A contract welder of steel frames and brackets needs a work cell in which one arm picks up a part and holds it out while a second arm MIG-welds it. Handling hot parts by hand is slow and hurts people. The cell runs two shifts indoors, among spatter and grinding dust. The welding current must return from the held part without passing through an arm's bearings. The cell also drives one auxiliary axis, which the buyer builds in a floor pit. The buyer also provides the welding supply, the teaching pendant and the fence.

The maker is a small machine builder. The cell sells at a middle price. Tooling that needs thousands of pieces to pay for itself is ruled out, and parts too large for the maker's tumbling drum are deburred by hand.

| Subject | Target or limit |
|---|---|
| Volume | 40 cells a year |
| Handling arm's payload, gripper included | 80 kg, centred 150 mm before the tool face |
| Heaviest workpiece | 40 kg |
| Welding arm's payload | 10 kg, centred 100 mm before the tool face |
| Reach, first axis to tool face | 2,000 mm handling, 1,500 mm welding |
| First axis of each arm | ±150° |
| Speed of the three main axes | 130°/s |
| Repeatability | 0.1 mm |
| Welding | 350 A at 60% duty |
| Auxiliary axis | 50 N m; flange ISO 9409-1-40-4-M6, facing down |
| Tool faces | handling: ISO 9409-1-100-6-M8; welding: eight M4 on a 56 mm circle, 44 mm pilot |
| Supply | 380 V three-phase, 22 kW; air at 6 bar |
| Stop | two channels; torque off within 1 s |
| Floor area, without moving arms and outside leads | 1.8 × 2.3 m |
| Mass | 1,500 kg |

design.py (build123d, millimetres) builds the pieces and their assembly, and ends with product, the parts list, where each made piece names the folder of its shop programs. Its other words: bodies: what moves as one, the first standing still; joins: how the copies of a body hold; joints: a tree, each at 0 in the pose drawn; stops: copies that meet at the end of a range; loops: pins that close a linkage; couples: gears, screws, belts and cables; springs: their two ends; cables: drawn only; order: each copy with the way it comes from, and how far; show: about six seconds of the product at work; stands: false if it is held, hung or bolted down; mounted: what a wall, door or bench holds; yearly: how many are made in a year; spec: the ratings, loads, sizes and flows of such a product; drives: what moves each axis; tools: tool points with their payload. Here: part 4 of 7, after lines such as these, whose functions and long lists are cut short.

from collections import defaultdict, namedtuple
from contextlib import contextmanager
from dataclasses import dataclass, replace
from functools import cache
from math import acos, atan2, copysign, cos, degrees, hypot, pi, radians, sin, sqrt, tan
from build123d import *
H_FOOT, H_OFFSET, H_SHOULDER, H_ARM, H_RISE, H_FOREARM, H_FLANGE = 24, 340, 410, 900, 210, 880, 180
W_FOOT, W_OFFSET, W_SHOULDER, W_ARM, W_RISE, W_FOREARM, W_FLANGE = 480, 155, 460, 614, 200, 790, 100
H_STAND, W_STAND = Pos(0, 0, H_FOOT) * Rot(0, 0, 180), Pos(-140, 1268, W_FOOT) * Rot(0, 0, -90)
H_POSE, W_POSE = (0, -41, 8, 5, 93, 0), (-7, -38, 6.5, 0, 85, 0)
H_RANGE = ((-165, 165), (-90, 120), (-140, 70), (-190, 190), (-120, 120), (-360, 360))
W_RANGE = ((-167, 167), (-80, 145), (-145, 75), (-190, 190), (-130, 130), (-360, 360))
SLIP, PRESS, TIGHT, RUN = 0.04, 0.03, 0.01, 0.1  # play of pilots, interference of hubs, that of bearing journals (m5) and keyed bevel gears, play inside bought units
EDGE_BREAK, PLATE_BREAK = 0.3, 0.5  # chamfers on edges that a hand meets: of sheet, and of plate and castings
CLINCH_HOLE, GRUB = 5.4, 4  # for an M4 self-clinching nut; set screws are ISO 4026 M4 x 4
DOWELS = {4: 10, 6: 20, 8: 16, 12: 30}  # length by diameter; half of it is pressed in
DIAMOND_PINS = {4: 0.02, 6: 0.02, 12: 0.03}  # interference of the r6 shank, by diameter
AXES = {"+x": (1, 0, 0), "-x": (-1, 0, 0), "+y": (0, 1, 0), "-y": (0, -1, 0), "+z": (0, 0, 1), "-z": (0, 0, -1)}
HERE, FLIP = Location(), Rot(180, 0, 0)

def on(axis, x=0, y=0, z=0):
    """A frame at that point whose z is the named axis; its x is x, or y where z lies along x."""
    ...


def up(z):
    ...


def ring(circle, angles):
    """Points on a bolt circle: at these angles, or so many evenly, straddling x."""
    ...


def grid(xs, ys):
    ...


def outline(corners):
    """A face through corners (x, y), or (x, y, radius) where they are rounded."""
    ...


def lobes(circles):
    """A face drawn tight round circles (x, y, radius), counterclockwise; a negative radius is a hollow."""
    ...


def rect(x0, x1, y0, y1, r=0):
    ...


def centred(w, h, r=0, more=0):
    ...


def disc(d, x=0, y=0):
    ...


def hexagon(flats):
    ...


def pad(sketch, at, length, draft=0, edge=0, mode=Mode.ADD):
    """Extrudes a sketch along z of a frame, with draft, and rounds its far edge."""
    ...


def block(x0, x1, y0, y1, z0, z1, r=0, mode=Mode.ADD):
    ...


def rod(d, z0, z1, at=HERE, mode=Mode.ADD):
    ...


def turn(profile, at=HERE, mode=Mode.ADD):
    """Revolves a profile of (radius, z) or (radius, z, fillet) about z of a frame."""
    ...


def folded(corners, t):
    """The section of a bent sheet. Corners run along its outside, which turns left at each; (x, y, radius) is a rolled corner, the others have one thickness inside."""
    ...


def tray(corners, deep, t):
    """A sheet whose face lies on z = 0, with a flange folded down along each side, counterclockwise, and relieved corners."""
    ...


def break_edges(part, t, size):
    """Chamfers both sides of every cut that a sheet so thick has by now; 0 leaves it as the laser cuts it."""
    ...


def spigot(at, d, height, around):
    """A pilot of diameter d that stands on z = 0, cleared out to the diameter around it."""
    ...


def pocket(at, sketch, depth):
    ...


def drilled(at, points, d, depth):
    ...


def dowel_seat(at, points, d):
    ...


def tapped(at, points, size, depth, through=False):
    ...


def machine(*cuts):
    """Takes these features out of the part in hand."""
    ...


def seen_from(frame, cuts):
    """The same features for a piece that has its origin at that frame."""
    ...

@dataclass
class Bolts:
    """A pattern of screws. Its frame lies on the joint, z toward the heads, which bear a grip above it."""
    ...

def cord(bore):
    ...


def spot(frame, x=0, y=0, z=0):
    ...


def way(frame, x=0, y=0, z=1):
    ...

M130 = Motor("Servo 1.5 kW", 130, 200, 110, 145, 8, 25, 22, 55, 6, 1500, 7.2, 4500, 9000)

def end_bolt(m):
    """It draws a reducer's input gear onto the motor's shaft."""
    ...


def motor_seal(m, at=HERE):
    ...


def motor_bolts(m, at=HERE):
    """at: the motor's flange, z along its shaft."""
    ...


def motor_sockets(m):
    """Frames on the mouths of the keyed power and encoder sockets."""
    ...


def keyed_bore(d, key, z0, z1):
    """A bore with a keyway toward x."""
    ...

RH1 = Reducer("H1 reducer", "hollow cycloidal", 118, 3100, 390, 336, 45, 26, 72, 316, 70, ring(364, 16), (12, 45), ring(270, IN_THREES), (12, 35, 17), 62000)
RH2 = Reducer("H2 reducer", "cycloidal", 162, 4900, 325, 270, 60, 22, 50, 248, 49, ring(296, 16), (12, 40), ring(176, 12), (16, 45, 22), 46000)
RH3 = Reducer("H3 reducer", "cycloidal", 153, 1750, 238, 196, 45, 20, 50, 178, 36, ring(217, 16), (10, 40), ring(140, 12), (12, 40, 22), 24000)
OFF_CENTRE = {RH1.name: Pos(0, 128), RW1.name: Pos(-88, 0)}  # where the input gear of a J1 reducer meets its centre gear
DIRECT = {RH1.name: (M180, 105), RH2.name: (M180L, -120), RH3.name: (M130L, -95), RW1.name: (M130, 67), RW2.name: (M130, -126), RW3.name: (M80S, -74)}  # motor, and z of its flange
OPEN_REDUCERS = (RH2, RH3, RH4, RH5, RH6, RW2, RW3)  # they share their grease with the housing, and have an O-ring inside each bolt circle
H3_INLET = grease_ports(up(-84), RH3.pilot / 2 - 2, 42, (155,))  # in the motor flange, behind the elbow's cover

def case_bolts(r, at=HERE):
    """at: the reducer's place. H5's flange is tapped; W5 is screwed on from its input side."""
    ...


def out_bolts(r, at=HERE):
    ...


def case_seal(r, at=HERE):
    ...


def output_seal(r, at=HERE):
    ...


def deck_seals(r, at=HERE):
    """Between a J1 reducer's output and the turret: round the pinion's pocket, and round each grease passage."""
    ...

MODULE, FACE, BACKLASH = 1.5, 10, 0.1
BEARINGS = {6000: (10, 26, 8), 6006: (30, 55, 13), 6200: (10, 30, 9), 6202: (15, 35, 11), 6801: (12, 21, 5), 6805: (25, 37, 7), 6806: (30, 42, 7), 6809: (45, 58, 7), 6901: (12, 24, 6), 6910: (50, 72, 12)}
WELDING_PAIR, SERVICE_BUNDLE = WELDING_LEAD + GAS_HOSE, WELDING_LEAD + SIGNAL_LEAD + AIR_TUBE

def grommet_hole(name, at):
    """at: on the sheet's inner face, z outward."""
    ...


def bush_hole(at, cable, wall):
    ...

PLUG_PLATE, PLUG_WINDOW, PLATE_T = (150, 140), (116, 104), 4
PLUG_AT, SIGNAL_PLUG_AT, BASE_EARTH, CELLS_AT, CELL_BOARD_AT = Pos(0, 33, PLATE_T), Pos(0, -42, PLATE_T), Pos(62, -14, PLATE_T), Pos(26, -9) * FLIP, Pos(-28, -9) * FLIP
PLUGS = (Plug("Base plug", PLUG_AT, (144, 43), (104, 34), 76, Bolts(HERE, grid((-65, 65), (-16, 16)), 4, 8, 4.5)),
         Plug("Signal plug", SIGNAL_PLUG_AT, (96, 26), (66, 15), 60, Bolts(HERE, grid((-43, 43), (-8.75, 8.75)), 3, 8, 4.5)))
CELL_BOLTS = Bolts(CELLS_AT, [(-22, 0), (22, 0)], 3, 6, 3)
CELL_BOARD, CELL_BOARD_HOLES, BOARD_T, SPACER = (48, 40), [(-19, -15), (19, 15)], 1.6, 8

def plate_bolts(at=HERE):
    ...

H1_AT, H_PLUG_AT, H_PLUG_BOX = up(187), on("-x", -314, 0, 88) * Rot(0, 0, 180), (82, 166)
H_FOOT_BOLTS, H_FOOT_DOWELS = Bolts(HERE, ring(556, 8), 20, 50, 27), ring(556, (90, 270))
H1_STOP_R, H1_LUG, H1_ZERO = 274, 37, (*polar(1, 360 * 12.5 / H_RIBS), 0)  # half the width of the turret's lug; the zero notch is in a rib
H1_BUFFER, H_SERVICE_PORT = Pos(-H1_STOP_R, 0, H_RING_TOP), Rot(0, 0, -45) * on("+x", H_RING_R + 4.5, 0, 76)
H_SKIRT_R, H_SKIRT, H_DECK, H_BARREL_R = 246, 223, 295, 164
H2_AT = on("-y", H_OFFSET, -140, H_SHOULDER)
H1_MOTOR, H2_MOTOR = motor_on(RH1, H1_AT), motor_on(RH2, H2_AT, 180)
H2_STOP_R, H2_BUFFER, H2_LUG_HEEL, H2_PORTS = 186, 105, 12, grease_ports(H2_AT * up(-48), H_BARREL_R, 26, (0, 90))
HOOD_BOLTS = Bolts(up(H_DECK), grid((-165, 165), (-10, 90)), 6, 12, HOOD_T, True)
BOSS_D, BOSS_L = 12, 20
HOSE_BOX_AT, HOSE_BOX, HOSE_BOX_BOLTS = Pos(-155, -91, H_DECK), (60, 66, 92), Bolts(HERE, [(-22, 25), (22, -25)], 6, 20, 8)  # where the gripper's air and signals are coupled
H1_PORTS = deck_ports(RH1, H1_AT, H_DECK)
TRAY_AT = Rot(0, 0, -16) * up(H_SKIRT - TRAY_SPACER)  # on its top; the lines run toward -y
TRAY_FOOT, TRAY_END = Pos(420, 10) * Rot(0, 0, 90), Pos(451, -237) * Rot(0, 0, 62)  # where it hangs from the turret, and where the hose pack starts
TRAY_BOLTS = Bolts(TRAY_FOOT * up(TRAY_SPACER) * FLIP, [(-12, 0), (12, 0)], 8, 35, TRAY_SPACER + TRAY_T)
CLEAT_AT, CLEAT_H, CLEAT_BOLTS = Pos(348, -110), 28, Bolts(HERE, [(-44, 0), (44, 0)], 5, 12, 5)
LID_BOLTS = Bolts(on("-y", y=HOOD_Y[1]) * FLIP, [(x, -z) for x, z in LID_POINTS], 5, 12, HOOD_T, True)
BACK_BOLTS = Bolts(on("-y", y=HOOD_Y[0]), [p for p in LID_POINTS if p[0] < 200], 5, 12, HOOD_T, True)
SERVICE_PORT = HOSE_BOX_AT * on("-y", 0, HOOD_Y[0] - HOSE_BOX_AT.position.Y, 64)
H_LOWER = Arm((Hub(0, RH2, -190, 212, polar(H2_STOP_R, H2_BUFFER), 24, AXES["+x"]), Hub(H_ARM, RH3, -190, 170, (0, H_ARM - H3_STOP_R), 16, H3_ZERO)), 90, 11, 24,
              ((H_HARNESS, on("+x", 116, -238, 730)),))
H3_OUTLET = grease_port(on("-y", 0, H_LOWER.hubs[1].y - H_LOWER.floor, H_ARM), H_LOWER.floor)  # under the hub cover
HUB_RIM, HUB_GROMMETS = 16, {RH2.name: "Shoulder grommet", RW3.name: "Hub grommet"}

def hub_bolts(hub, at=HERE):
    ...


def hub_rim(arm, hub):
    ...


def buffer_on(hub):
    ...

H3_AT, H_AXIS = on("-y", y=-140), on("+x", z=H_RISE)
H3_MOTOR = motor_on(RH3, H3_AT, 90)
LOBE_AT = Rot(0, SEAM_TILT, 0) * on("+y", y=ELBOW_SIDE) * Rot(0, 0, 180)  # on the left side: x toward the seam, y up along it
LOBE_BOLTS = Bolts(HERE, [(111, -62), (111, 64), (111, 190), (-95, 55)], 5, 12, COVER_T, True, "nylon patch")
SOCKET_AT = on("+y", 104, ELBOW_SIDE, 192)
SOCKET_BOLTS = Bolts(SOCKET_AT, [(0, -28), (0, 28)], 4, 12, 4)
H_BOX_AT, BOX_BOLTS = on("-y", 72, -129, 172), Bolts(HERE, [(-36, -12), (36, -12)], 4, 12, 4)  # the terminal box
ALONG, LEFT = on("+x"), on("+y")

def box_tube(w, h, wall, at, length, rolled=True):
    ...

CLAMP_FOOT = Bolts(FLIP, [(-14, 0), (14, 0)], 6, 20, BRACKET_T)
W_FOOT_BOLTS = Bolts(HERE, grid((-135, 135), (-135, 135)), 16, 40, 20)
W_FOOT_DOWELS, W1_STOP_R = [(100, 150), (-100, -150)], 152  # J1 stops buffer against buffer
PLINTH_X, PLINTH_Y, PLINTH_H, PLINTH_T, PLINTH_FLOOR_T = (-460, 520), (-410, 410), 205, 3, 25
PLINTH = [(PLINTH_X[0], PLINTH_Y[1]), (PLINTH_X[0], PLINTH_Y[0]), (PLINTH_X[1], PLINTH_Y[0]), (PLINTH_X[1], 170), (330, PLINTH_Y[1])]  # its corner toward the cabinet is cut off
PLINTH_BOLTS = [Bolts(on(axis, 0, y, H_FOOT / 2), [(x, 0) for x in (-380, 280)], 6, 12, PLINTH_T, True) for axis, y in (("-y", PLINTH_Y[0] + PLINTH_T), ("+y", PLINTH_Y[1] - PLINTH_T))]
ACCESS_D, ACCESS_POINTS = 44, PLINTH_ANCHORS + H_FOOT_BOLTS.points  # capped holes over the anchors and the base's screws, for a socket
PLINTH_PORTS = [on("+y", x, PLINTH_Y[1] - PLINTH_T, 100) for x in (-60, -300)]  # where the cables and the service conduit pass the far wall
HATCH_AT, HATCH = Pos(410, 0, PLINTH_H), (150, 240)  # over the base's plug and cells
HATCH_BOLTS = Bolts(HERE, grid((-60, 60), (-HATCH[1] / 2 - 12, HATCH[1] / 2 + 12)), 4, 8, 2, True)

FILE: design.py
def make_plinth_hood(edge=EDGE_BREAK):
    with BuildPart() as hood:
        tray(PLINTH, PLINTH_H - 1, PLINTH_T)
        rod(486, -PLINTH_T, 0, mode=Mode.SUBTRACT)
        block(0, H1_STOP_R + 35, -33, 33, -PLINTH_T, 0, 20, Mode.SUBTRACT)  # round the post of the J1 stop
        break_edges(hood.part, PLINTH_T, edge)
        machine(drilled(HERE, ACCESS_POINTS, ACCESS_D, PLINTH_T))
        hatch = [pocket(HATCH_AT, rect(-HATCH[0] / 2, HATCH[0] / 2, -HATCH[1] / 2, HATCH[1] / 2, 10), PLINTH_T), *replace(HATCH_BOLTS, at=HATCH_AT).nut_holes(PLINTH_T)]
        machine(*seen_from(up(PLINTH_H), [*(grommet_hole("Plinth grommet", at) for at in PLINTH_PORTS), *hatch, *(c for b in PLINTH_BOLTS for c in b.holes())]))
    return hood.part


@cache
def make_access_cap():
    r = ACCESS_D / 2
    with BuildPart() as cap:
        turn([(0, 0), (r - 2, 0), (r - 2, -PLINTH_T - 2), (r, -PLINTH_T - 2), (r + 0.6, -PLINTH_T), (r, -PLINTH_T), (r, 0), (r + 2, 0), (r + 1.5, 1.5), (0, 1.5)])
    return cap.part


def make_plinth_hatch():
    with BuildPart() as hatch:
        block(-HATCH[0] / 2 - 10, HATCH[0] / 2 + 10, -HATCH[1] / 2 - 22, HATCH[1] / 2 + 22, 0, HATCH_BOLTS.grip, 10)
        machine(*HATCH_BOLTS.holes())
    return hatch.part


# ---------------------------------------------------------------- the upright servo gear motor beside the plinth, under its guard
DRIVE_AT, DRIVE_FOOT_T, GEARHEAD_H, GUARD_Z, GUARD_T, POST_D = Pos(650, -85, 0), 20, 72, 298, 10, 14
POST_POINTS = grid((-74, 74), (-74, 74))
GUARD_BOLTS = Bolts(up(GUARD_Z), POST_POINTS, 6, 20, GUARD_T)
GEARHEAD_BOLTS = Bolts(up(DRIVE_FOOT_T), ring(150, (0, 90, 180, 270)), 8, 25, 12)
DRIVE_MOTOR = up(DRIVE_FOOT_T + GEARHEAD_H) * FLIP * Rot(0, 0, 90)
DRIVE_ANCHORS = grid((-108,), (-70, 0, 70))
DRIVE_FOOT_CUTS = [*GEARHEAD_BOLTS.threads(DRIVE_FOOT_T), drilled(up(DRIVE_FOOT_T), DRIVE_ANCHORS, 13.5, DRIVE_FOOT_T)]
POST_CUTS = seen_from(up(DRIVE_FOOT_T), replace(GUARD_BOLTS, points=[(0, 0)]).threads())


def make_drive_foot():
    with BuildPart() as foot:
        pad(outline([(-130, -110, 10), (20, -110, 10), (88, -88, 10), (88, 88, 10), (-130, 88, 10)]), HERE, DRIVE_FOOT_T)
        rod(60, 0, DRIVE_FOOT_T, mode=Mode.SUBTRACT)
        machine(*DRIVE_FOOT_CUTS)
    return foot.part


@cache
def make_guard_post():
    with BuildPart() as post:
        rod(POST_D, 0, GUARD_Z - DRIVE_FOOT_T)
        machine(*POST_CUTS)
    return post.part


def make_guard_plate():
    with BuildPart() as plate:
        block(-115, 92, -110, 92, 0, GUARD_T, 6)
        machine(*replace(GUARD_BOLTS, at=HERE).holes())
    return plate.part


GEARHEAD_THREADS = seen_from(up(DRIVE_FOOT_T), motor_bolts(M130, DRIVE_MOTOR).threads())
GEARHEAD_RATIO, CARRIER, FLANGE_FACE = 10, (90, 4, 14), 2 - DRIVE_FOOT_T  # its planet carrier: diameter, from, to; its output flange looks down through the foot
OUTPUT_THREADS = tapped(up(FLANGE_FACE) * FLIP, ring(40, 4), 6, 10)  # ISO 9409-1-40-4-M6


def make_gearhead():
    with BuildPart() as gearhead:
        pad(Rot(0, 0, 45) * rect(-66, 66, -66, 66, 16), HERE, 12)
        rod(118, 12, GEARHEAD_H - 22)
        block(-65, 65, -65, 65, GEARHEAD_H - 22, GEARHEAD_H, 12)
        rod(M130.pilot, GEARHEAD_H - 4, GEARHEAD_H, mode=Mode.SUBTRACT)
        rod(36 + RUN, 0, GEARHEAD_H, mode=Mode.SUBTRACT)
        rod(40 + RUN, 30 - RUN, 34 + RUN, mode=Mode.SUBTRACT)
        rod(CARRIER[0] + RUN, CARRIER[1] - RUN, CARRIER[2] + RUN, mode=Mode.SUBTRACT)
        rod(50 + RUN, 0, CARRIER[1], mode=Mode.SUBTRACT)
        machine(*replace(GEARHEAD_BOLTS, at=HERE).holes(), *GEARHEAD_THREADS)
    return gearhead.part


def make_gearhead_output():
    with BuildPart() as output:
        rod(*CARRIER)
        rod(36 + RUN, CARRIER[2] - 4, CARRIER[2], mode=Mode.SUBTRACT)
        rod(50, FLANGE_FACE, CARRIER[1])
        machine(OUTPUT_THREADS)
    return output.part


def make_gearhead_input():
    """Drawn from the motor's flange."""
    with BuildPart() as sun:
        rod(36, 8, GEARHEAD_H - CARRIER[2] + 3.5)
        rod(40, GEARHEAD_H - 34, GEARHEAD_H - 30)
        keyed_bore(M130.shaft + SLIP, M130.key, 0, M130.shaft_length + 0.5)
    return sun.part


def make_floor_anchor(plate):
    """As far as it stands above the floor, with its washer and nut on a plate so thick"""
    with BuildPart() as anchor:
        rod(12, 0, plate + 20)
        rod(24, plate, plate + 2.5)
        pad(hexagon(18), up(plate + 2.5), 10.8)
    return anchor.part

# ---------------------------------------------------------------- pedestal of W, behind the cabinet
PEDESTAL_T, PEDESTAL_TOP_T, COLUMN, COLUMN_WALL = 20, 18.5, 200, 10  # the top is faced after welding
PEDESTAL_TOP, COLUMN_H = (356, 356, 20), W_FOOT - PEDESTAL_T - PEDESTAL_TOP_T
COLUMN_PORT = bush_hole(on("+x", COLUMN / 2, 0, 60), WELDING_PAIR, COLUMN_WALL)  # for welding lead and gas hose
PEDESTAL_TOP_CUTS, PEDESTAL_THREADS = [spigot(HERE, 270, PEDESTAL_T - PEDESTAL_TOP_T, 500), dowel_seat(HERE, W_FOOT_DOWELS, 12)], W_FOOT_BOLTS.threads(PEDESTAL_TOP_T)
PEDESTAL_ANCHORS = drilled(up(PEDESTAL_T), grid((-190, 190), (-145, 145)), 22, PEDESTAL_T)


def make_pedestal_foot(edge=EDGE_BREAK):
    with BuildPart() as foot:
        block(-225, 225, -178, 178, 0, PEDESTAL_T, 20)
        break_edges(foot.part, PEDESTAL_T, edge)
        machine(PEDESTAL_ANCHORS)
    return foot.part


def make_pedestal_column():
    with BuildPart() as column:
        box_tube(COLUMN, COLUMN, COLUMN_WALL, HERE, COLUMN_H)
        machine(COLUMN_PORT)
    return column.part


def make_pedestal_top():
    with BuildPart() as top:
        pad(centred(*PEDESTAL_TOP), up(-PEDESTAL_TOP_T), PEDESTAL_T)
        pad(disc(80), up(-PEDESTAL_TOP_T), PEDESTAL_T, mode=Mode.SUBTRACT)
        machine(*PEDESTAL_TOP_CUTS, *PEDESTAL_THREADS)
        chamfer([e for face in top.faces().sort_by(SortBy.AREA)[-2:] for e in face.outer_wire().edges()], PLATE_BREAK)
    return top.part


# ---------------------------------------------------------------- cabinet, from its back left corner on the floor: x to its front, y along it
CABINET_AT, CAB_D, CAB_W, CAB_LOW, CAB_TOP, CAB_T = Pos(70, 570, 0), 690, 830, 105, 680, 2
SILL, STRIP_W, PANEL_DEEP, SKID, SOLE_T = 190, 200, 18, (50, 100, 3), 5
SKID_L, SKID_Y = CAB_D - 4, (27, 763)
FRONT = on("+x", CAB_D)  # on the front: x along the cabinet, y up
GLAND_SLOPE = Pos(CAB_D - 52, 0, CAB_LOW + 34) * Rot(0, 135, 0)
GLAND_Y, GLAND_CABLES = (70, 150, 255, 355, 445, 525, 625), (28, 10, 14, 14, 18, 14, 18)
GLAND_THREADS = {d: 40 if d > 24 else 32 for d in GLAND_CABLES}
CONTROLS = {"Main switch": 613, "Power lamp": 527, "Stop button": 444, "Key switch": 353, "Pendant socket": 266}  # heights, in 22.5 holes
CONTROL_Y, LATCH_AT, DOOR_HINGE_AT = 108, Pos(262, 434), Pos(CAB_D + 7, CAB_W - 3)
HINGE_Z = (260, 616)
HINGE_SIDE = [Bolts(on("-y", CAB_D - 31, 0, z), [(0, -11), (0, 11)], 4, 10, 5) for z in HINGE_Z]
HINGE_FRONT = [Bolts(FRONT * Pos(22, z), [(0, -11), (0, 11)], 4, 10, 5) for z in HINGE_Z]
FANS = {"Inlet fan": on("+y", 540, CAB_W, 250), "Outlet fan": on("+y", 360, CAB_W, 570)}
FAN_BOLTS = Bolts(HERE, grid((-66, 66), (-66, 66)), 4, 10, 5, lock="nylon patch")
SIDE_CONTROLS = {"Reset button": on("+y", 600, CAB_W, 600), "Gate socket": on("+y", 600, CAB_W, 440)}
# The braking resistor hangs outside on the right, over the hole for its lead
RESISTOR_AT, RESISTOR, RESISTOR_PORT = on("+y", 220, CAB_W, 320), (300, 240, 110), Pos(110, 0, -CAB_T)
RESISTOR_BOLTS = Bolts(HERE, grid((-160, 160), (-100, 100)), 4, 8, 2)
# Behind door and strip, sill, jambs and lintel carry a foam seal, which their edges squeeze by a third
FOAM, FOAM_W, DOOR_GAP, SILL_TOP, LINTEL, JAMB, FRAME_T = 6, 10, 4, SILL + 20, 20, 12, 4
FRAME_X = CAB_D - PANEL_DEEP - DOOR_GAP
STRIP_BOLTS = [Bolts(on("-x", FRAME_X, STRIP_W - 14, z), [(0, 0)], 5, 12, grip) for z, grip in ((SILL + 11, CAB_T), (CAB_TOP - 15, FRAME_T))]  # they hold the strip's free edge
EARTH_STUDS = {"floor": Pos(220, 560, CAB_LOW + CAB_T), "back": on("-x", 0, 300, 150), "door": FRONT * Pos(760, 300, -CAB_T) * FLIP, "strip": FRONT * Pos(160, 310, -CAB_T) * FLIP}
RAIL, RAIL_Y, RAIL_HOLES, BACK_PLATE_SPAN = 20, (30, 800), (232, 380, 640), (215, 656)  # the mounting plate inside and its two rails
BACK_PLATE = on("+x", CAB_T + RAIL)
BACK_PLATE_BOLTS = Bolts(BACK_PLATE, grid(RAIL_Y, RAIL_HOLES), 5, 12, PLATE_T)
RAIL_THREADS = replace(BACK_PLATE_BOLTS, at=HERE, points=grid((0,), RAIL_HOLES)).threads()
# What hangs on it: name, what it is, width, height, depth, grams, places
Gear = namedtuple("Gear", "name bought w h d grams places")
UPPER_ROW, LOWER_ROW = 520, 297
SWITCHGEAR = (
    Gear("Servo module", "two-axis servo drive module 560 V DC, 2 x 70 A peak, with safe torque-off and a monitored brake output for each axis", 80, 240, 230, 3800, [(185 + 88 * k, UPPER_ROW) for k in range(6)]),
    Gear("Power module", "rectifier and brake chopper module 380 V 22 kW, with one servo axis, its safe torque-off and its brake output", 90, 240, 230, 5500, [(90, UPPER_ROW)]),
    Gear("Controller", "robot controller 24 V 60 W with 16 inputs and 16 outputs", 80, 240, 230, 2500, [(730, UPPER_ROW)]),
    Gear("Line filter", "three-phase line filter 380 V 50 A with circuit breaker and fuse", 90, 130, 100, 2200, [(95, LOWER_ROW)]),
    Gear("Contactor", "contactor 380 V 50 A, coil 24 V, with a mirror contact and an auxiliary contact for 24 V DC 10 A", 56, 110, 110, 900, [(190, LOWER_ROW), (255, LOWER_ROW)]),
    Gear("Safety relay", "configurable safety relay 24 V: two-channel inputs for two stop buttons, gates, enabling switch and mode key; monitored reset, feedback loop, instant contacts for 8 A and contacts delayed 0.5 s",
         68, 100, 110, 450, [(325, LOWER_ROW)]),
    Gear("Earth bar", "earth terminal block, ten ways of 16 mm2, bonded to the plate by its foot", 40, 100, 50, 200, [(392, LOWER_ROW)]),
    Gear("Power supply", "power supply 380 V to 24 V 20 A, with four electronically fused outputs", 80, 125, 125, 1500, [(480, LOWER_ROW)]),
    Gear("Feeder drive", "wire feeder drive 24 V 8 A with tacho input, gas valve output and welding supply interface", 50, 110, 110, 450, [(755, LOWER_ROW)]))
BRAKE_BOARD_AT, BRAKE_BOARD, BRAKE_BOARD_HOLES = BACK_PLATE * Pos(650, LOWER_ROW, PLATE_T), (110, 80), grid((-50, 50), (-35, 35))
SOLE_ANCHORS = grid((660,), (110, 700))
CABINET_JUNCTIONS = [Pos(370, y, CAB_LOW + CAB_T + BOSS_L) for y in (80, 340, 430, 520)]  # terminal strips for H's motor and encoder cables, and for W's
JUNCTION, JUNCTION_BOLTS = (168, 70, 56), Bolts(HERE, [(-91, 0), (91, 0)], 5, 12, 4)  # twenty double-deck terminals, each 8.2 wide
DUCT_Y, DUCT_DEEP, BOX_DEEP, BOX_T = (50, 250), 130, 272, 2
REST_L, REST_Y, REST_Z = 300, (56, 156), (220, 298)
SIGNAL_PORT, HOSE_PORT, AIR_PORT = on("-x", CAB_T, 170, 150), on("-x", BOX_T - DUCT_DEEP, 100, 350), on("-y", -40, DUCT_Y[0], 590)
AIR_UNIT_AT, AIR_UNIT_BOLTS = on("+x", BOX_T - BOX_DEEP, 150, 570), Bolts(FLIP, [(0, -40), (0, 40)], 5, 12, BOX_T, True)  # in the cable box
CONDUIT_CLAMP_AT, CONDUIT_CLAMP_BOLTS = on("+x", BOX_T - BOX_DEEP, 236, 707), replace(CLAMP_FOOT, length=16, grip=BOX_T)


def gear_bolts(g, at=HERE):
    return Bolts(at, [(0, -g.h / 2 - 8), (0, g.h / 2 + 8)], 4, 8, 4, lock="nylon patch")


MOUNTING_THREADS = [*(c for g in SWITCHGEAR for p in g.places for c in gear_bolts(g, BACK_PLATE * Pos(*p, PLATE_T)).threads(PLATE_T)), tapped(BRAKE_BOARD_AT, BRAKE_BOARD_HOLES, 3, PLATE_T, True)]
LEFT_NUT_HOLES = [c for b in HINGE_SIDE for c in b.nut_holes(CAB_T)]
RIGHT_NUT_HOLES = [*(c for at in FANS.values() for c in replace(FAN_BOLTS, at=at).nut_holes(CAB_T)), *replace(RESISTOR_BOLTS, at=RESISTOR_AT).nut_holes(CAB_T)]
STRIP_NUT_HOLES = seen_from(FRONT, [c for b in HINGE_FRONT for c in b.nut_holes(CAB_T)])


def make_cabinet_sole(edge=EDGE_BREAK):
    with BuildPart() as sole:
        block(0, CAB_D, 0, SKID_Y[1] + 27, 0, SOLE_T, 3)
        break_edges(sole.part, SOLE_T, edge)
        machine(drilled(up(SOLE_T), SOLE_ANCHORS, 14, SOLE_T))
    return sole.part


@cache
def make_cabinet_skid():
    with BuildPart() as skid:
        box_tube(*SKID, on("+x"), SKID_L)
    return skid.part


def make_cabinet_floor():
    """Its front rises to the door's sill, and carries the cable glands."""
    with BuildPart() as floor:
        pad(folded([(CAB_T, CAB_LOW), (CAB_D - 86, CAB_LOW), (FRAME_X, CAB_LOW + 64), (FRAME_X, SILL_TOP)], CAB_T), on("-y", y=CAB_W - CAB_T), CAB_W - 2 * CAB_T)
        machine(*(drilled(GLAND_SLOPE, [(0, y)], GLAND_THREADS[d], CAB_T) for y, d in zip(GLAND_Y, GLAND_CABLES)), *STRIP_BOLTS[0].holes())
    return floor.part


def make_cabinet_roof(edge=EDGE_BREAK):
    with BuildPart() as roof:
        pad(folded([(CAB_D, CAB_TOP), (0, CAB_TOP), (0, CAB_LOW)], CAB_T), on("-y", y=CAB_W - CAB_T), CAB_W - 2 * CAB_T)
        break_edges(roof.part, CAB_T, edge)
        machine(grommet_hole("Signal grommet", SIGNAL_PORT))
    return roof.part


def make_door_lintel():
    with BuildPart() as lintel:
        block(FRAME_X - FRAME_T, FRAME_X, CAB_T, CAB_W - CAB_T, CAB_TOP - CAB_T - LINTEL, CAB_TOP - CAB_T)
        machine(*STRIP_BOLTS[1].holes())
    return lintel.part


@cache
def make_door_jamb():
    with BuildPart() as jamb:
        block(-FRAME_T / 2, FRAME_T / 2, -JAMB / 2, JAMB / 2, SILL_TOP, CAB_TOP - CAB_T - LINTEL)
    return jamb.part


def make_door_seal():
    """Notched round the strip's two bosses."""
    y0, y1, z0, z1 = CAB_T, CAB_W - DOOR_GAP, SILL - DOOR_GAP, CAB_TOP - CAB_T
    with BuildPart() as seal:
        pad(rect(y0, y1, z0, z1), on("+x", FRAME_X), FOAM)
        pad(rect(y0 + FOAM_W, y1 - FOAM_W, z0 + FOAM_W, z1 - FOAM_W), on("+x", FRAME_X), FOAM, mode=Mode.SUBTRACT)
        for bolts in STRIP_BOLTS:
            pad(rect(-BOSS_D / 2, BOSS_D / 2, -BOSS_D / 2, BOSS_D / 2), bolts.at * FLIP, FOAM, mode=Mode.SUBTRACT)
    return seal.part


def make_strip_seal():
    """Between strip and door."""
    with BuildPart() as seal:
        block(FRAME_X + FOAM, FRAME_X + FOAM + FOAM_W, STRIP_W, STRIP_W + FOAM, SILL + 3 * CAB_T, CAB_TOP - 5 * CAB_T)
    return seal.part


def cabinet_side(y):
    pad(outline([(0, CAB_LOW), (CAB_D, CAB_LOW), (CAB_D, CAB_TOP), (0, CAB_TOP, 2 * CAB_T)]), on("-y", y=y), CAB_T)


def make_cabinet_left(edge=EDGE_BREAK):
    with BuildPart() as side:
        cabinet_side(CAB_T)
        pad(rect(55, 131, CAB_TOP - 10, CAB_TOP + 70, 4), on("-y", y=CAB_T), CAB_T)  # tab with an eye
        machine(drilled(on("-y"), [(93, CAB_TOP + 34)], 30, CAB_T))
        break_edges(side.part, CAB_T, edge)
        machine(*LEFT_NUT_HOLES)
    return side.part


def make_cabinet_right(edge=EDGE_BREAK):
    with BuildPart() as side:
        cabinet_side(CAB_W)
        break_edges(side.part, CAB_T, edge)
        machine(*(drilled(at, [(0, 0)], 125, CAB_T) for at in FANS.values()), *(drilled(at, [(0, 0)], 22.5, CAB_T) for at in SIDE_CONTROLS.values()),
                grommet_hole("Signal grommet", RESISTOR_AT * RESISTOR_PORT), *RIGHT_NUT_HOLES)
    return side.part


def make_control_strip():
    with BuildPart() as strip:
        tray(grid((CAB_T, STRIP_W), (CAB_TOP - CAB_T - 1, SILL)), PANEL_DEEP, CAB_T)
        machine(drilled(HERE, [(CONTROL_Y, z) for z in CONTROLS.values()], 22.5, CAB_T), *STRIP_NUT_HOLES)
    return strip.part


def make_cabinet_door():
    with BuildPart() as door:
        tray(grid((STRIP_W + DOOR_GAP, CAB_W - CAB_T - DOOR_GAP), (CAB_TOP - CAB_T - 2, SILL)), PANEL_DEEP, CAB_T)
        machine(drilled(LATCH_AT, [(0, 40)], 22.5, CAB_T))
    return door.part


def make_mounting_plate():
    with BuildPart() as plate:
        pad(rect(18, CAB_W - 18, *BACK_PLATE_SPAN, 5), BACK_PLATE, PLATE_T)
        machine(*BACK_PLATE_BOLTS.holes(), *MOUNTING_THREADS)
    return plate.part


@cache
def make_mounting_rail():
    with BuildPart() as rail:
        block(-RAIL / 2, RAIL / 2, *BACK_PLATE_SPAN, -RAIL, 0)
        machine(*RAIL_THREADS)
    return rail.part


BOSS_THREAD = tapped(up(BOSS_L), [(0, 0)], 5, 13)


@cache
def make_weld_boss():
    with BuildPart() as boss:
        block(-BOSS_D / 2, BOSS_D / 2, -BOSS_D / 2, BOSS_D / 2, 0, BOSS_L)
        machine(BOSS_THREAD)
    return boss.part


def channel(deep, y0, y1, z0, z1):
    """A folded channel that stands against the cabinet's back."""
    pad(folded([(0, y1), (-deep, y1), (-deep, y0), (0, y0)], BOX_T), up(z0), z1 - z0)


def make_cable_duct():
    with BuildPart() as duct:
        channel(DUCT_DEEP, *DUCT_Y, CAB_LOW, 458)
        machine(grommet_hole("Hose grommet", HOSE_PORT))
    return duct.part


def make_conduit_rest(edge=EDGE_BREAK):
    """A channel that stands out from the duct, and carries the conduit toward H."""
    (y0, y1), (low, high) = REST_Y, REST_Z
    with BuildPart() as rest:
        pad(folded([(y1, low), (y1, high), (y0, high), (y0, low)], BOX_T), on("+x", -DUCT_DEEP - REST_L), REST_L)
        break_edges(rest.part, BOX_T, edge)
    return rest.part


def make_cable_box(edge=EDGE_BREAK):
    with BuildPart() as box:
        channel(BOX_DEEP, DUCT_Y[0], DUCT_Y[0] + 330, 460, 822)
        block(-280, 5, 0, DUCT_Y[0] + 210, 736, 830, mode=Mode.SUBTRACT)
        pad(rect(-140, -100, 630, 760, 15), on("-y", y=DUCT_Y[0] + BOX_T), BOX_T, mode=Mode.SUBTRACT)  # notch for the pendant's lead
        pad(rect(-262, 30, CAB_TOP, 850, 15), on("-y", y=DUCT_Y[0] + 330), BOX_T, mode=Mode.SUBTRACT)  # the welding supply's conduit passes over this wall
        block(-280, -185, 0, DUCT_Y[0] + 100, 682, 830, mode=Mode.SUBTRACT)
        break_edges(box.part, BOX_T, edge)
        machine(drilled(AIR_PORT, [(0, 0)], 22.5, BOX_T), *replace(AIR_UNIT_BOLTS, at=AIR_UNIT_AT * FLIP).holes(), *replace(CONDUIT_CLAMP_BOLTS, at=CONDUIT_CLAMP_AT * FLIP).holes())
    return box.part


# ---------------------------------------------------------------- bought electrics and fittings
def panel_neck(behind):
    """The 22 mm neck of a control, and the contact block behind the panel."""
    rod(22.3, -CAB_T, 0)
    rod(22, -CAB_T - behind, -CAB_T)


@cache
def make_panel_nut():
    with BuildPart() as nut:
        pad(hexagon(28), HERE, 6)
        rod(22, 0, 6, mode=Mode.SUBTRACT)
    return nut.part


def make_main_switch():
    with BuildPart() as switch:
        panel_neck(60)
        pad(rect(-32, 32, -32, 32, 5), HERE, 12, edge=2)
        block(-3, 3, -3, 3, 12, 26)
    return switch.part


def make_main_switch_knob():
    with BuildPart() as knob:
        pad(disc(58), up(12), 16, edge=3)
        pad(rect(-7, 7, -27, 27, 5), up(28), 16, edge=3)
        block(-3, 3, -3, 3, 12, 27, mode=Mode.SUBTRACT)
    return knob.part


def make_power_lamp():
    with BuildPart() as lamp:
        panel_neck(40)
        pad(disc(30), HERE, 16, edge=7)
    return lamp.part


def make_reset_button():
    with BuildPart() as button:
        panel_neck(40)
        turn([(0, 0), (15, 0), (15, 11, 2), (12, 11), (12, 9), (0, 9)])
    return button.part


def make_gate_socket():
    with BuildPart() as socket:
        panel_neck(20)
        turn([(0, 0), (16, 0), (16, 4), (12, 4), (12, 18), (10, 18), (10, 6), (0, 6)])
    return socket.part


def make_stop_button():
    with BuildPart() as button:
        panel_neck(45)
        turn([(0, 0), (30, 0), (30, 2), (15, 2), (15, 14), (0, 14)])
    return button.part


def make_stop_button_head():
    with BuildPart() as head:
        turn([(0, 14), (12, 14), (12, 26), (19, 26), (19, 40, 7), (0, 42)])
    return head.part


def make_key_switch():
    with BuildPart() as switch:
        panel_neck(40)
        pad(disc(27), HERE, 5, edge=2)
        block(-1, 1, -5, 5, 1, 5, mode=Mode.SUBTRACT)
    return switch.part


def make_pendant_socket():
    with BuildPart() as socket:
        panel_neck(20)
        turn([(0, 0), (19, 0), (19, 4), (15, 4), (15, 32), (11, 40), (11, 58), (0, 58)])
    return socket.part


@cache
def make_corner_hinge():
    """It lies round the cabinet's front left corner, which is its origin."""
    with BuildPart() as hinge:
        pad(outline([(-38, -5), (5, -5), (5, 32), (0, 32), (0, 0), (-38, 0)]), up(-20), 40)
        rod(11, -20, 20, Pos(4, -4))
        machine(*seen_from(Pos(CAB_D, 0, HINGE_Z[0]), [*HINGE_SIDE[0].holes(), *HINGE_FRONT[0].holes()]))
    return hinge.part


@cache
def make_hinge_pin_half():
    """Weld-on hinge: the lower half, with the pin, sits on the side panel's edge."""
    with BuildPart() as half:
        rod(12, -30, 0)
        block(-7, 0, 1, 6, -30, 0)
        rod(6, 0, 22)
    return half.part


@cache
def make_hinge_door_half():
    with BuildPart() as half:
        rod(12, 0, 30)
        block(-7, -1, -20, -3, 0.5, 30)
        rod(6 + RUN, 0, 23, mode=Mode.SUBTRACT)
    return half.part


def make_latch_body():
    with BuildPart() as body:
        pad(rect(-16, 16, -66, 66, 10), HERE, 8, edge=2)
        rod(22.3, -CAB_T, 0, Pos(0, 40))
        rod(22, -PANEL_DEEP, -CAB_T, Pos(0, 40))
        rod(10 + RUN, -PANEL_DEEP, 8, Pos(0, 40), Mode.SUBTRACT)
    return body.part


CAM_FACE, CAM_T = -PANEL_DEEP - RUN, 4
LATCH_SCREW = Bolts(up(CAM_FACE - CAM_T) * FLIP, [(0, 0)], 5, 10, 0, True)


def make_latch_handle():
    with BuildPart() as handle:
        pad(rect(-11, 11, -100, 20, 9), up(8 + RUN), 14, edge=4)
        rod(10, CAM_FACE, 9)
        block(-3.4, 3.4, -3.4, 3.4, CAM_FACE - CAM_T, CAM_FACE)
        machine(*LATCH_SCREW.threads())
    return handle.part


def make_latch_cam():
    """The ramps at its tip draw the door onto its seal."""
    with BuildPart() as cam:
        block(-74, 10, -10, 10, CAM_FACE - CAM_T, CAM_FACE, 2)
        for s in (-1, 1):
            pad(outline([(2 * s, 0), (10 * s, 0), (10 * s, -3)][::-s]), on("+x", -74, 0, CAM_FACE), 24, mode=Mode.SUBTRACT)
        block(-3.4, 3.4, -3.4, 3.4, -30, 0, mode=Mode.SUBTRACT)
    return cam.part


@cache
def make_cable_gland(cable):
    """Tightened on its cable."""
    size = GLAND_THREADS[cable]
    with BuildPart() as gland:
        rod(size, -10, 0)
        pad(hexagon(size + 6), HERE, 6)
        pad(disc(size + 4), up(6), 22, edge=6)
        rod(cable, -10, 28, mode=Mode.SUBTRACT)
    return gland.part


@cache
def make_gland_nut(size):
    with BuildPart() as nut:
        pad(hexagon(size + 6), HERE, 6)
        rod(size, 0, 6, mode=Mode.SUBTRACT)
    return nut.part


def make_braking_resistor():
    w, h, deep = RESISTOR
    with BuildPart() as resistor:
        block(-w / 2 - 18, w / 2 + 18, -h / 2, h / 2, 0, RESISTOR_BOLTS.grip, 4)
        pad(centred(w, h, 4), HERE, deep, edge=3)
        with GridLocations(18, 0, 9, 1):  # air rises between its grids
            add(Pos(-50, 0, deep / 2 + 8) * Box(8, h, deep - 40, mode=Mode.PRIVATE), mode=Mode.SUBTRACT)
        rod(44, 0, 24, RESISTOR_PORT, Mode.SUBTRACT)  # terminal room
        machine(*RESISTOR_BOLTS.holes())
    return resistor.part


@cache
def make_filter_fan():
    with BuildPart() as fan:
        block(-75, 75, -75, 75, 0, 5, 6)
        block(-60, 60, -60, 60, 5, 16, 8)
        rod(122, -45, 0)
        rod(114, -45, 8, mode=Mode.SUBTRACT)
        rod(50, -40, 8)
        for y in range(-48, 49, 12):  # louvres
            block(-52, 52, y - 3, y + 3, 7, 16, mode=Mode.SUBTRACT)
        machine(*FAN_BOLTS.holes())
    return fan.part


def make_switchgear(g):
    with BuildPart() as unit:
        block(-g.w / 2, g.w / 2, -g.h / 2 - 15, g.h / 2 + 15, 0, 4, 3)
        block(-g.w / 2, g.w / 2, -g.h / 2, g.h / 2, 4, g.d - 10, 3)
        for y in (-0.3 * g.h, 0.3 * g.h):  # terminal blocks
            block(-0.35 * g.w, 0.35 * g.w, y - 9, y + 9, g.d - 10, g.d)
        machine(*gear_bolts(g).holes())
    return unit.part


def make_board(size, holes):
    with BuildPart() as board:
        block(-size[0] / 2, size[0] / 2, -size[1] / 2, size[1] / 2, 0, BOARD_T)
        machine(drilled(up(BOARD_T), holes, 3.2, BOARD_T))
    return board.part


SPACER_THREAD = tapped(up(SPACER), [(0, 0)], 3, 5.5)


@cache
def make_board_spacer():
    with BuildPart() as spacer:
        pad(hexagon(5.5), HERE, SPACER)
        rod(3, -PLATE_T, 0)
        machine(SPACER_THREAD)
    return spacer.part


def make_base_plug(p):
    hood = p.insert[0] + 12, p.flange[1] - 4
    with BuildPart() as plug:
        pad(centred(*p.flange, 4), HERE, p.bolts.grip)
        pad(centred(*hood, 5), HERE, p.high, edge=4)
        pad(centred(*p.insert, 3), FLIP, 16)
        pad(centred(0.7 * hood[0], p.flange[1], 2), up(16), 10)  # locking levers
        machine(*p.bolts.holes())
    return plug.part


@cache
def make_cell_pack():
    with BuildPart() as pack:
        block(-28, 28, -20, 20, 0, 3, 2)
        for y in (-11.5, 11.5):
            rod(14.5, -25, 25, on("+x", 0, y, 9.5))
        machine(*replace(CELL_BOLTS, at=HERE).holes())
    return pack.part


@cache
def make_junction_block():
    with BuildPart() as junction:
        pad(centred(JUNCTION[0] + 28, 35, 4), HERE, JUNCTION_BOLTS.grip)
        pad(centred(*JUNCTION[:2], 3), up(JUNCTION_BOLTS.grip), JUNCTION[2] - JUNCTION_BOLTS.grip)
        machine(*JUNCTION_BOLTS.holes())
    return junction.part


STUD_FOOT, STUD_L, LUG_T = 4, 16, 1.5


@cache
def make_earth_stud():
    with BuildPart() as stud:
        rod(12, 0, STUD_FOOT)
        rod(6, 0, STUD_L)
    return stud.part


@cache
def make_earth_lug():
    with BuildPart() as lug:
        pad(lobes([(0, 0, 6), (13, 0, 3)]), HERE, LUG_T)
        rod(7, 10, 22, on("+x", z=3))
        rod(6.4, 0, LUG_T, mode=Mode.SUBTRACT)
    return lug.part


def make_air_elbow():
    with BuildPart() as elbow:
        panel_neck(14)
        pad(rect(-15, 15, -15, 15, 5), HERE, 34, edge=3)
        rod(24, 0, 30, on("-y", z=20))
    return elbow.part


def make_air_service_unit():
    with BuildPart() as service:
        block(-20, 20, -50, 50, 0, 14, 3)
        block(-28, 28, -8, 44, 10, 66, 4)
        rod(44, -90, -8, on("+y", z=40))  # filter bowl
        rod(36, 44, 84, on("+y", z=40))  # regulator knob
        machine(*AIR_UNIT_BOLTS.threads())
    return service.part


@cache
def make_dowel(d, length):
    with BuildPart() as dowel:
        rod(d, 0, length)
        chamfer(dowel.edges().filter_by(GeomType.CIRCLE), d / 10)
    return dowel.part


@cache
def make_diamond_pin(d, length):
    """Its free half is relieved along x, and bears on two lands."""
    with BuildPart() as pin:
        rod(d - SLIP / 2, length / 2, length)
        chamfer(pin.edges().filter_by(GeomType.CIRCLE).sort_by(Axis.Z)[-1], d / 10)
        pad(outline([(d / 3, 0), (0, 0.8 * d), (-d / 3, 0), (0, -0.8 * d)]), HERE, length, mode=Mode.INTERSECT)
        rod(d + DIAMOND_PINS[d], 0, length / 2)
        chamfer(pin.edges().filter_by(GeomType.CIRCLE).sort_by(Axis.Z)[0], d / 10)
    return pin.part


# ================================================================ where each copy stands, in the order of assembly
PLACES, BODIES, FRAMES, BOUGHT = defaultdict(list), defaultdict(list), {"ground": HERE}, {}
JOINS, JOINTS, LOOPS, COUPLES, DRIVES, STOPS, SPRINGS, CABLES, STEPS, LEADS = [], [], [], [], [], [], [], [], [[]], {}
LINKS = ("turret", "lower arm", "elbow", "wrist", "hand", "tool")
CHAINS = {"H": (H_STAND, H_POSE, H_RANGE, (HERE, Pos(H_OFFSET, 0, H_SHOULDER), up(H_ARM), Pos(H_FOREARM, 0, H_RISE), HERE, Pos(H_FLANGE, 0, 0))),
          "W": (W_STAND, W_POSE, W_RANGE, (HERE, Pos(W_OFFSET, 0, W_SHOULDER), up(W_ARM), Pos(W_FOREARM, 0, W_RISE), HERE, Pos(W_FLANGE, 0, 0)))}


def hinge(name, parent, body, at, **more):
    """at: a frame on the parent whose z is the axis."""
    FRAMES.setdefault(body, FRAMES[parent])
    JOINTS.append({"name": name, "type": "hinge", "on": parent, "moves": body, "at": spot(FRAMES[parent] * at), "axis": way(FRAMES[parent] * at), **more})
    return body


for robot, (stand, pose, ranges, shifts) in CHAINS.items():
    parent = "ground"
    for k, (link, angle, (low, high), shift, axis) in enumerate(zip(LINKS, pose, ranges, shifts, "zyyxyx")):
        shift = shift if k else stand
        FRAMES[f"{robot} {link}"] = FRAMES[parent] * shift * Rot(*(angle * c for c in AXES["+" + axis]))
        parent = hinge(f"{robot}{k + 1}", parent, f"{robot} {link}", shift * on("+" + axis), range=[low - angle, high - angle])
for joint in JOINTS[3:6]:
    joint["after"] = {other["name"]: 0 for other in JOINTS[:6] if other is not joint}


def copy(piece, body, at=HERE):
    PLACES[piece].append(FRAMES[body] * at)
    BODIES[body].append(f"{piece}-{len(PLACES[piece])}")
    return BODIES[body][-1]


def put(copies, body, toward, travel):
    """One step: the copies come in against z of that frame."""
    STEPS[-1].append({"put": copies, "from": way(FRAMES[body] * toward), "travel": travel})
    return copies


def fit(piece, body, at=HERE, travel=40, toward=None, join=None, to=()):
    name = put([copy(piece, body, at)], body, at if toward is None else toward, travel)[0]
    JOINS.extend([name, other, join] for other in to)
    return name


def reach_in(copies, body, *moves):
    """A step of several straight moves, from its place outward."""
    STEPS[-1].append({"put": copies, "path": [way(FRAMES[body], *move) for move in moves]})
    return copies[0]


@contextmanager
def bench(name, body, toward=HERE, travel=60, **more):
    """What is fitted in here is built aside, and then brought in as one."""
    STEPS.append([])
    yield
    steps = STEPS.pop()
    STEPS[-1].append({"group": name, "steps": steps})
    put(["@" + name], body, toward, travel)
    STEPS[-1][-1].update(more)


def screw(bolts, body, frame=HERE, *then):
    """then: the moves out of a closed room, once they are clear of their holes."""
    piece = f"{'Button' if bolts.button else 'Cap'} screw M{bolts.size}x{bolts.length}, {bolts.lock}"
    BOUGHT[piece] = {"bought": f"{'ISO7380' if bolts.button else 'ISO4762'} M{bolts.size}x{bolts.length}"}
    screws = [copy(piece, body, frame * bolts.at * Pos(x, y, bolts.grip)) for x, y in bolts.points]
    if then:
        reach_in(screws, body, way(frame * bolts.at, z=bolts.length + 1), *then)
    else:
        put(screws, body, frame * bolts.at, bolts.length + 1)


def clinch_nuts(bolts, frame, sheet, thick):
    for x, y in bolts.points:
        fit("Clinch nut", "ground", frame * bolts.at * Pos(x, y, -thick) * FLIP, 5, join="press", to=[sheet])


def set_wheel(piece, body, at, hole, shaft, toward=None, travel=30, *then):
    """A wheel slides onto its key, and a set screw holds it there."""
    wheel, grub = fit(piece, body, at, travel, toward), at * on("-x", -shaft / 2 - GRUB, 0, hole.at.position.Z)
    reach_in([copy("Set screw, thread lock", body, grub)], body, way(grub, z=hole.depth + 1), *then)
    return wheel


def o_ring(seal, body, toward):
    BOUGHT[f"O-ring {seal.bore}"] = {"bought": f"ORING {seal.bore}x{cord(seal.bore)}", "material": "rubber NBR", "finish": "black rubber"}
    fit(f"O-ring {seal.bore}", body, seal.at * up(0.375 * cord(seal.bore)), 50, toward)


def grommet(name, body, at, sheet):
    fit(name, body, at, 10, join="snap", to=[sheet])


def bush(d, body, at, wall):
    fit(f"Harness bush {d}", body, at, 25, join="press", to=[wall])


def grease_plugs(ports, body):
    for port in ports:
        fit("Grease plug", body, port.at * up(-2), 14)


def earth(name, body, at, sheet, *angles):
    """A welded stud, with a lug toward each of these angles under its nut."""
    fit("Earth stud", body, at, 25, join="weld", to=[sheet])
    lugs = [at * up(STUD_FOOT + k * LUG_T) * Rot(0, 0, a) for k, a in enumerate(angles)]
    for lug in lugs:
        fit("Earth lug", body, lug, 25)
    fit("Lock nut M6", body, lugs[-1] * up(LUG_T), 25)
    LEADS[name] = body, [lug * on("+x", 22, 0, 3) for lug in lugs]


def bearing(number, outer_body, inner_body, at, housing, shaft, toward=None, travel=30, held="press"):
    for race in ("outer", "inner"):
        BOUGHT[f"Bearing {number} {race} ring"] = {"bought": "deep groove ball bearing {}-2RS C3, {} x {} x {}".format(number, *BEARINGS[number]), "material": "bearing steel 100Cr6", "finish": "steel"}
    outer, inner = put([copy(f"Bearing {number} outer ring", outer_body, at), copy(f"Bearing {number} inner ring", inner_body, at)], inner_body, at if toward is None else toward, travel)
    PLACES[f"Bearing {number} outer ring"][-1] = PLACES[f"Bearing {number} inner ring"][-1]
    JOINS.extend([[outer, housing, held], [inner, shaft, "press"]])


def motor(joint, m, body, rotor_body, at):
    stator, rotor, _, _ = put([copy(f"{m.name} {part}", rotor_body if part == "rotor" else body, at) for part in ("stator", "rotor", "brake", "encoder")], body, at * FLIP, m.shaft_length + 2)
    LEADS[joint] = body, [at * socket for socket in motor_sockets(m)]
    if joint in RATINGS:
        rated, peak, speed = RATINGS[joint]
        DRIVES.append({"joint": joint, "by": [stator, rotor], "rated": rated, "peak": peak, "speed": speed, "brake": True, **({"with": TURNS_WITH[joint]} if joint in TURNS_WITH else {})})
    return rotor


def reducer(r, at, body, next_body, input_body, clocked=0, toward=None, travel=70):
    """The case stays on its link, the output goes with the next, and the input turns ratio times as fast. A direct drive's input comes with its motor."""
    joint, stand = r.name[:2], CHAINS[r.name[0]][0] if body == "ground" else HERE
    offset = CHAINS[joint[0]][3][int(joint[1]) - 1]
    shift = offset if joint[1] == "3" else offset.inverse()  # J3's case is on the elbow
    if r in OPEN_REDUCERS:
        o_ring(case_seal(r, at), body, at)
    parts = [copy(f"{r.name} case", body, stand * at), copy(f"{r.name} output", next_body, shift * at)]
    if r.name not in DIRECT:
        parts.append(copy(f"{r.name} input", input_body, at * Rot(0, 0, clocked)))
    put(parts, body, at if toward is None else toward, travel)
    if r in OPEN_REDUCERS:
        o_ring(output_seal(r, shift * at), next_body, at)
    if r.name in OFF_CENTRE:
        for seal in deck_seals(r, at):
            o_ring(seal, next_body, at)
    COUPLES.append({"follows": input_body, "drive": joint, "ratio": r.ratio if "cycloidal" in r.kind else -r.ratio, "between": [f"{r.name} input-1", parts[1]], "unit": True})
    return f"{r.name} input-1"


def direct_motor(r, body, at):
    """With the reducer's input gear keyed and screwed to its shaft, it goes in and comes out as one."""
    joint, m = r.name[:2], DIRECT[r.name][0]
    o_ring(motor_seal(m, at), body, at * FLIP)
    with bench(f"{joint} motor", body, at * FLIP, 130):
        motor(joint, m, body, f"{joint} rotor", at)
        fit(f"{r.name} input", f"{joint} rotor", at, m.shaft_length)
        screw(end_bolt(m), f"{joint} rotor", at)
    screw(motor_bolts(m, at), body)


def spindle(name, body, axis, at):
    """A body that turns on a link, about a line through that frame."""
    return hinge(name, body, name, on(axis, *at.position))


def mesh(follower, driver, ratio, *between):
    COUPLES.append({"follows": follower, "drive": driver, "ratio": ratio, "between": list(between)})


def key(body, shaft_at, cut, shaft, *then):
    """then: the moves out of a closed room, once it is clear of its seat."""
    at = shaft_at * cut.at * up(-cut.depth)
    JOINS.append([reach_in([copy(cut.key.name, body, at)], body, way(at, z=8), *then), shaft, "press"])


def dowels(body, at, points, d, seated_in):
    """The second of a pair is a diamond pin."""
    fit(f"Dowel {d}x{DOWELS[d]}", body, at * Pos(*points[0], -DOWELS[d] / 2), DOWELS[d], join="press", to=[seated_in])
    diamond_pins(body, at, points[1:], d, seated_in, points[0])


def diamond_pins(body, at, points, d, seated_in, fixed=(0, 0)):
    """The relief looks at the round dowel or the pilot, so that their distance may vary."""
    for x, y in points:
        relief = Rot(0, 0, degrees(atan2(y - fixed[1], x - fixed[0])))
        fit(f"Diamond pin {d}x{DOWELS[d]}", body, at * Pos(x, y, -DOWELS[d] / 2) * relief, DOWELS[d], join="press", to=[seated_in])


def keyed_wheel(piece, body, shaft_body, shaft, at, d, hub=(0, 0)):
    """A wheel of the wrist's differential. It meshes on one link while its shaft meshes on the next, so that it turns with both joints: its key closes the loop."""
    wheel = fit(piece, body, at, 45)
    fit(f"Snap ring {d}", shaft_body, FRAMES[shaft_body].inverse() * FRAMES[body] * at * up(FACE + hub[1]), 35, join="snap", to=[shaft])
    if body != shaft_body:
        LOOPS.append({"between": [shaft_body, body], "at": spot(FRAMES[body] * at, d / 2, 0, FACE / 2), "axis": way(FRAMES[body] * at)})
    return wheel


def on_spacers(piece, body, at, holes):
    put([copy("Board spacer", body, at * Pos(x, y)) for x, y in holes], body, at, 6)
    fit(piece, body, at * up(SPACER), 10)
    screw(Bolts(at * up(SPACER), holes, 3, 6, BOARD_T), body)


def plug_plate(robot, at):
    with bench(f"{robot} plug plate", "ground", at, 30):
        earth(f"{robot} base", "ground", at * BASE_EARTH, fit("Plug plate", "ground", at), 0)
        for p in PLUGS:
            fit(p.name, "ground", at * p.at, 20)
            screw(p.bolts, "ground", at * p.at)
        fit("Encoder cells", "ground", at * CELLS_AT)
        screw(CELL_BOLTS, "ground", at)
        on_spacers("Battery board", "ground", at * CELL_BOARD_AT, CELL_BOARD_HOLES)
    screw(plate_bolts(at), "ground")


def hub_covers(robot, arm):
    body = f"{robot} lower arm"
    for joint, hub in zip((2, 3), arm.hubs):
        rim = hub_rim(arm, hub)
        cover = fit(f"{robot}{joint} hub cover", body, rim)
        screw(hub_bolts(hub, rim), body)
        if hub.reducer.name in HUB_GROMMETS:
            grommet(HUB_GROMMETS[hub.reducer.name], body, rim, cover)


def lower_arm(robot, arm):
    body, hub = f"{robot} lower arm", arm.hubs[0]
    with bench(body, body, on("-y")):
        link = fit(body, body)
        put([copy(f"Stop buffer M{end.stud}", body, buffer_on(end)) for end in arm.hubs], body, LEFT, 40)
        for d, at in arm.ports:
            bush(d, body, at, link)
        grease_plugs([H3_OUTLET] * (arm is H_LOWER), body)
    screw(out_bolts(hub.reducer, on("-y", y=hub.y + hub.reducer.height)), body)


# At each joint: rated and peak N m, degrees a second. Rated is the motor's torque times the ratio at 80% efficiency, or the reducer's rating if that is less.
RATINGS = {"H1": (3000, 7800, 216), "H2": (4900, 12000, 150), "H3": (1750, 4000, 175), "H4": (360, 1000, 378), "H5": (330, 1000, 286), "H6": (200, 600, 370),
           "W1": (680, 2000, 199.5), "W2": (690, 1750, 174), "W3": (310, 830, 199.5), "W4": (70, 200, 392), "W5": (26, 70, 272), "W6": (15, 34, 480), "track": (57, 170, 2700)}
TURNS_WITH = {"H5": "H4", "H6": "H5", "W6": "W5"}  # the motor of H6 turns with H4 as well

def build_h_arm():
    dowels("ground", H_STAND, H_FOOT_DOWELS, 12, fit("Plinth floor", "ground"))
    bush(SERVICE_BUNDLE, "ground", H_STAND * H_SERVICE_PORT, fit("H base", "ground", H_STAND))
    screw(H_FOOT_BOLTS, "ground", H_STAND)
    plug_plate("H", H_STAND * H_PLUG_AT)
    with bench("plinth hood", "ground", travel=260):
        hood = fit("Plinth hood", "ground", up(PLINTH_H))
        clinch_nuts(HATCH_BOLTS, HATCH_AT, hood, PLINTH_T)
    for bolts in PLINTH_BOLTS:
        screw(bolts, "ground")
    for at in PLINTH_PORTS:
        grommet("Plinth grommet", "ground", at, hood)
    for x, y in ACCESS_POINTS:
        grommet("Access cap", "ground", Pos(x, y, PLINTH_H), hood)
    fit("Stop buffer M24", "ground", H_STAND * H1_BUFFER)
    fit("Plinth hatch", "ground", HATCH_AT)
    screw(HATCH_BOLTS, "ground", HATCH_AT)

    turret = "H turret"
    rotor = spindle("H1 rotor", turret, "+z", H1_MOTOR)
    reducer(RH1, H1_AT, "ground", turret, rotor, travel=90)
    screw(case_bolts(RH1, H1_AT), "ground", H_STAND)
    with bench("H turret", turret, travel=70):
        fit("H1 cable bush", turret, up(H_DECK), join="press", to=[fit("H turret", turret)])
        fit("Boom block", turret, TRAY_AT * TRAY_FOOT, toward=FLIP)
        fit("Cable tray", turret, TRAY_AT, toward=FLIP)
        screw(TRAY_BOLTS, turret, TRAY_AT)
    fit("Cable cleat", turret, TRAY_AT * CLEAT_AT)
    screw(CLEAT_BOLTS, turret, TRAY_AT * CLEAT_AT)
    grease_plugs(H1_PORTS + H2_PORTS, turret)
    screw(out_bolts(RH1, H1_AT), turret)
    direct_motor(RH1, turret, H1_MOTOR)
    with bench("shoulder hood", turret, LEFT, 320):
        hood = fit("Shoulder hood", turret)
        for bolts in (LID_BOLTS, BACK_BOLTS):
            for x, y in bolts.points:
                fit("Weld boss", turret, bolts.at * Pos(x, y, -BOSS_L), 25, join="weld", to=[hood])
    screw(HOOD_BOLTS, turret, HERE, (0, 340, 40))
    back = fit("Shoulder back", turret, travel=460, toward=on("-x"))
    screw(BACK_BOLTS, turret)
    grommet("Service grommet", turret, SERVICE_PORT, back)
    fit("Hose junction", turret, HOSE_BOX_AT, toward=on("-y"))
    screw(HOSE_BOX_BOLTS, turret, HOSE_BOX_AT, (0, 0, 90))

    rotor = spindle("H2 rotor", turret, "+y", H2_AT)
    reducer(RH2, H2_AT, turret, "H lower arm", rotor, travel=160)
    screw(case_bolts(RH2, H2_AT), turret)
    direct_motor(RH2, turret, H2_MOTOR)
    fit("Shoulder lid", turret, toward=LEFT)
    screw(LID_BOLTS, turret)
    lower_arm("H", H_LOWER)

    elbow = "H elbow"
    rotor = spindle("H3 rotor", elbow, "+y", H3_AT)
    with bench("H elbow", elbow, LEFT, 80):
        fit("H elbow", elbow)
        fit("Terminal box", elbow, H_BOX_AT, 60)
        screw(BOX_BOLTS, elbow, H_BOX_AT)
        with bench("H3 drive", elbow, H3_AT, 380):
            reducer(RH3, H3_AT, elbow, "H lower arm", rotor)
            grease_plugs(seen_from(H3_AT.inverse(), H3_INLET), elbow)
            direct_motor(RH3, elbow, H3_MOTOR)
        screw(case_bolts(RH3, H3_AT), elbow)
        fit("Tool socket", elbow, SOCKET_AT, 90)
        screw(SOCKET_BOLTS, elbow)
        fit("H3 motor cover", elbow, LOBE_AT, 70)
        screw(LOBE_BOLTS, elbow, LOBE_AT)
    screw(out_bolts(RH3, on("-y", 0, H3_AT.position.Y, H_ARM)), "H lower arm")
    hub_covers("H", H_LOWER)
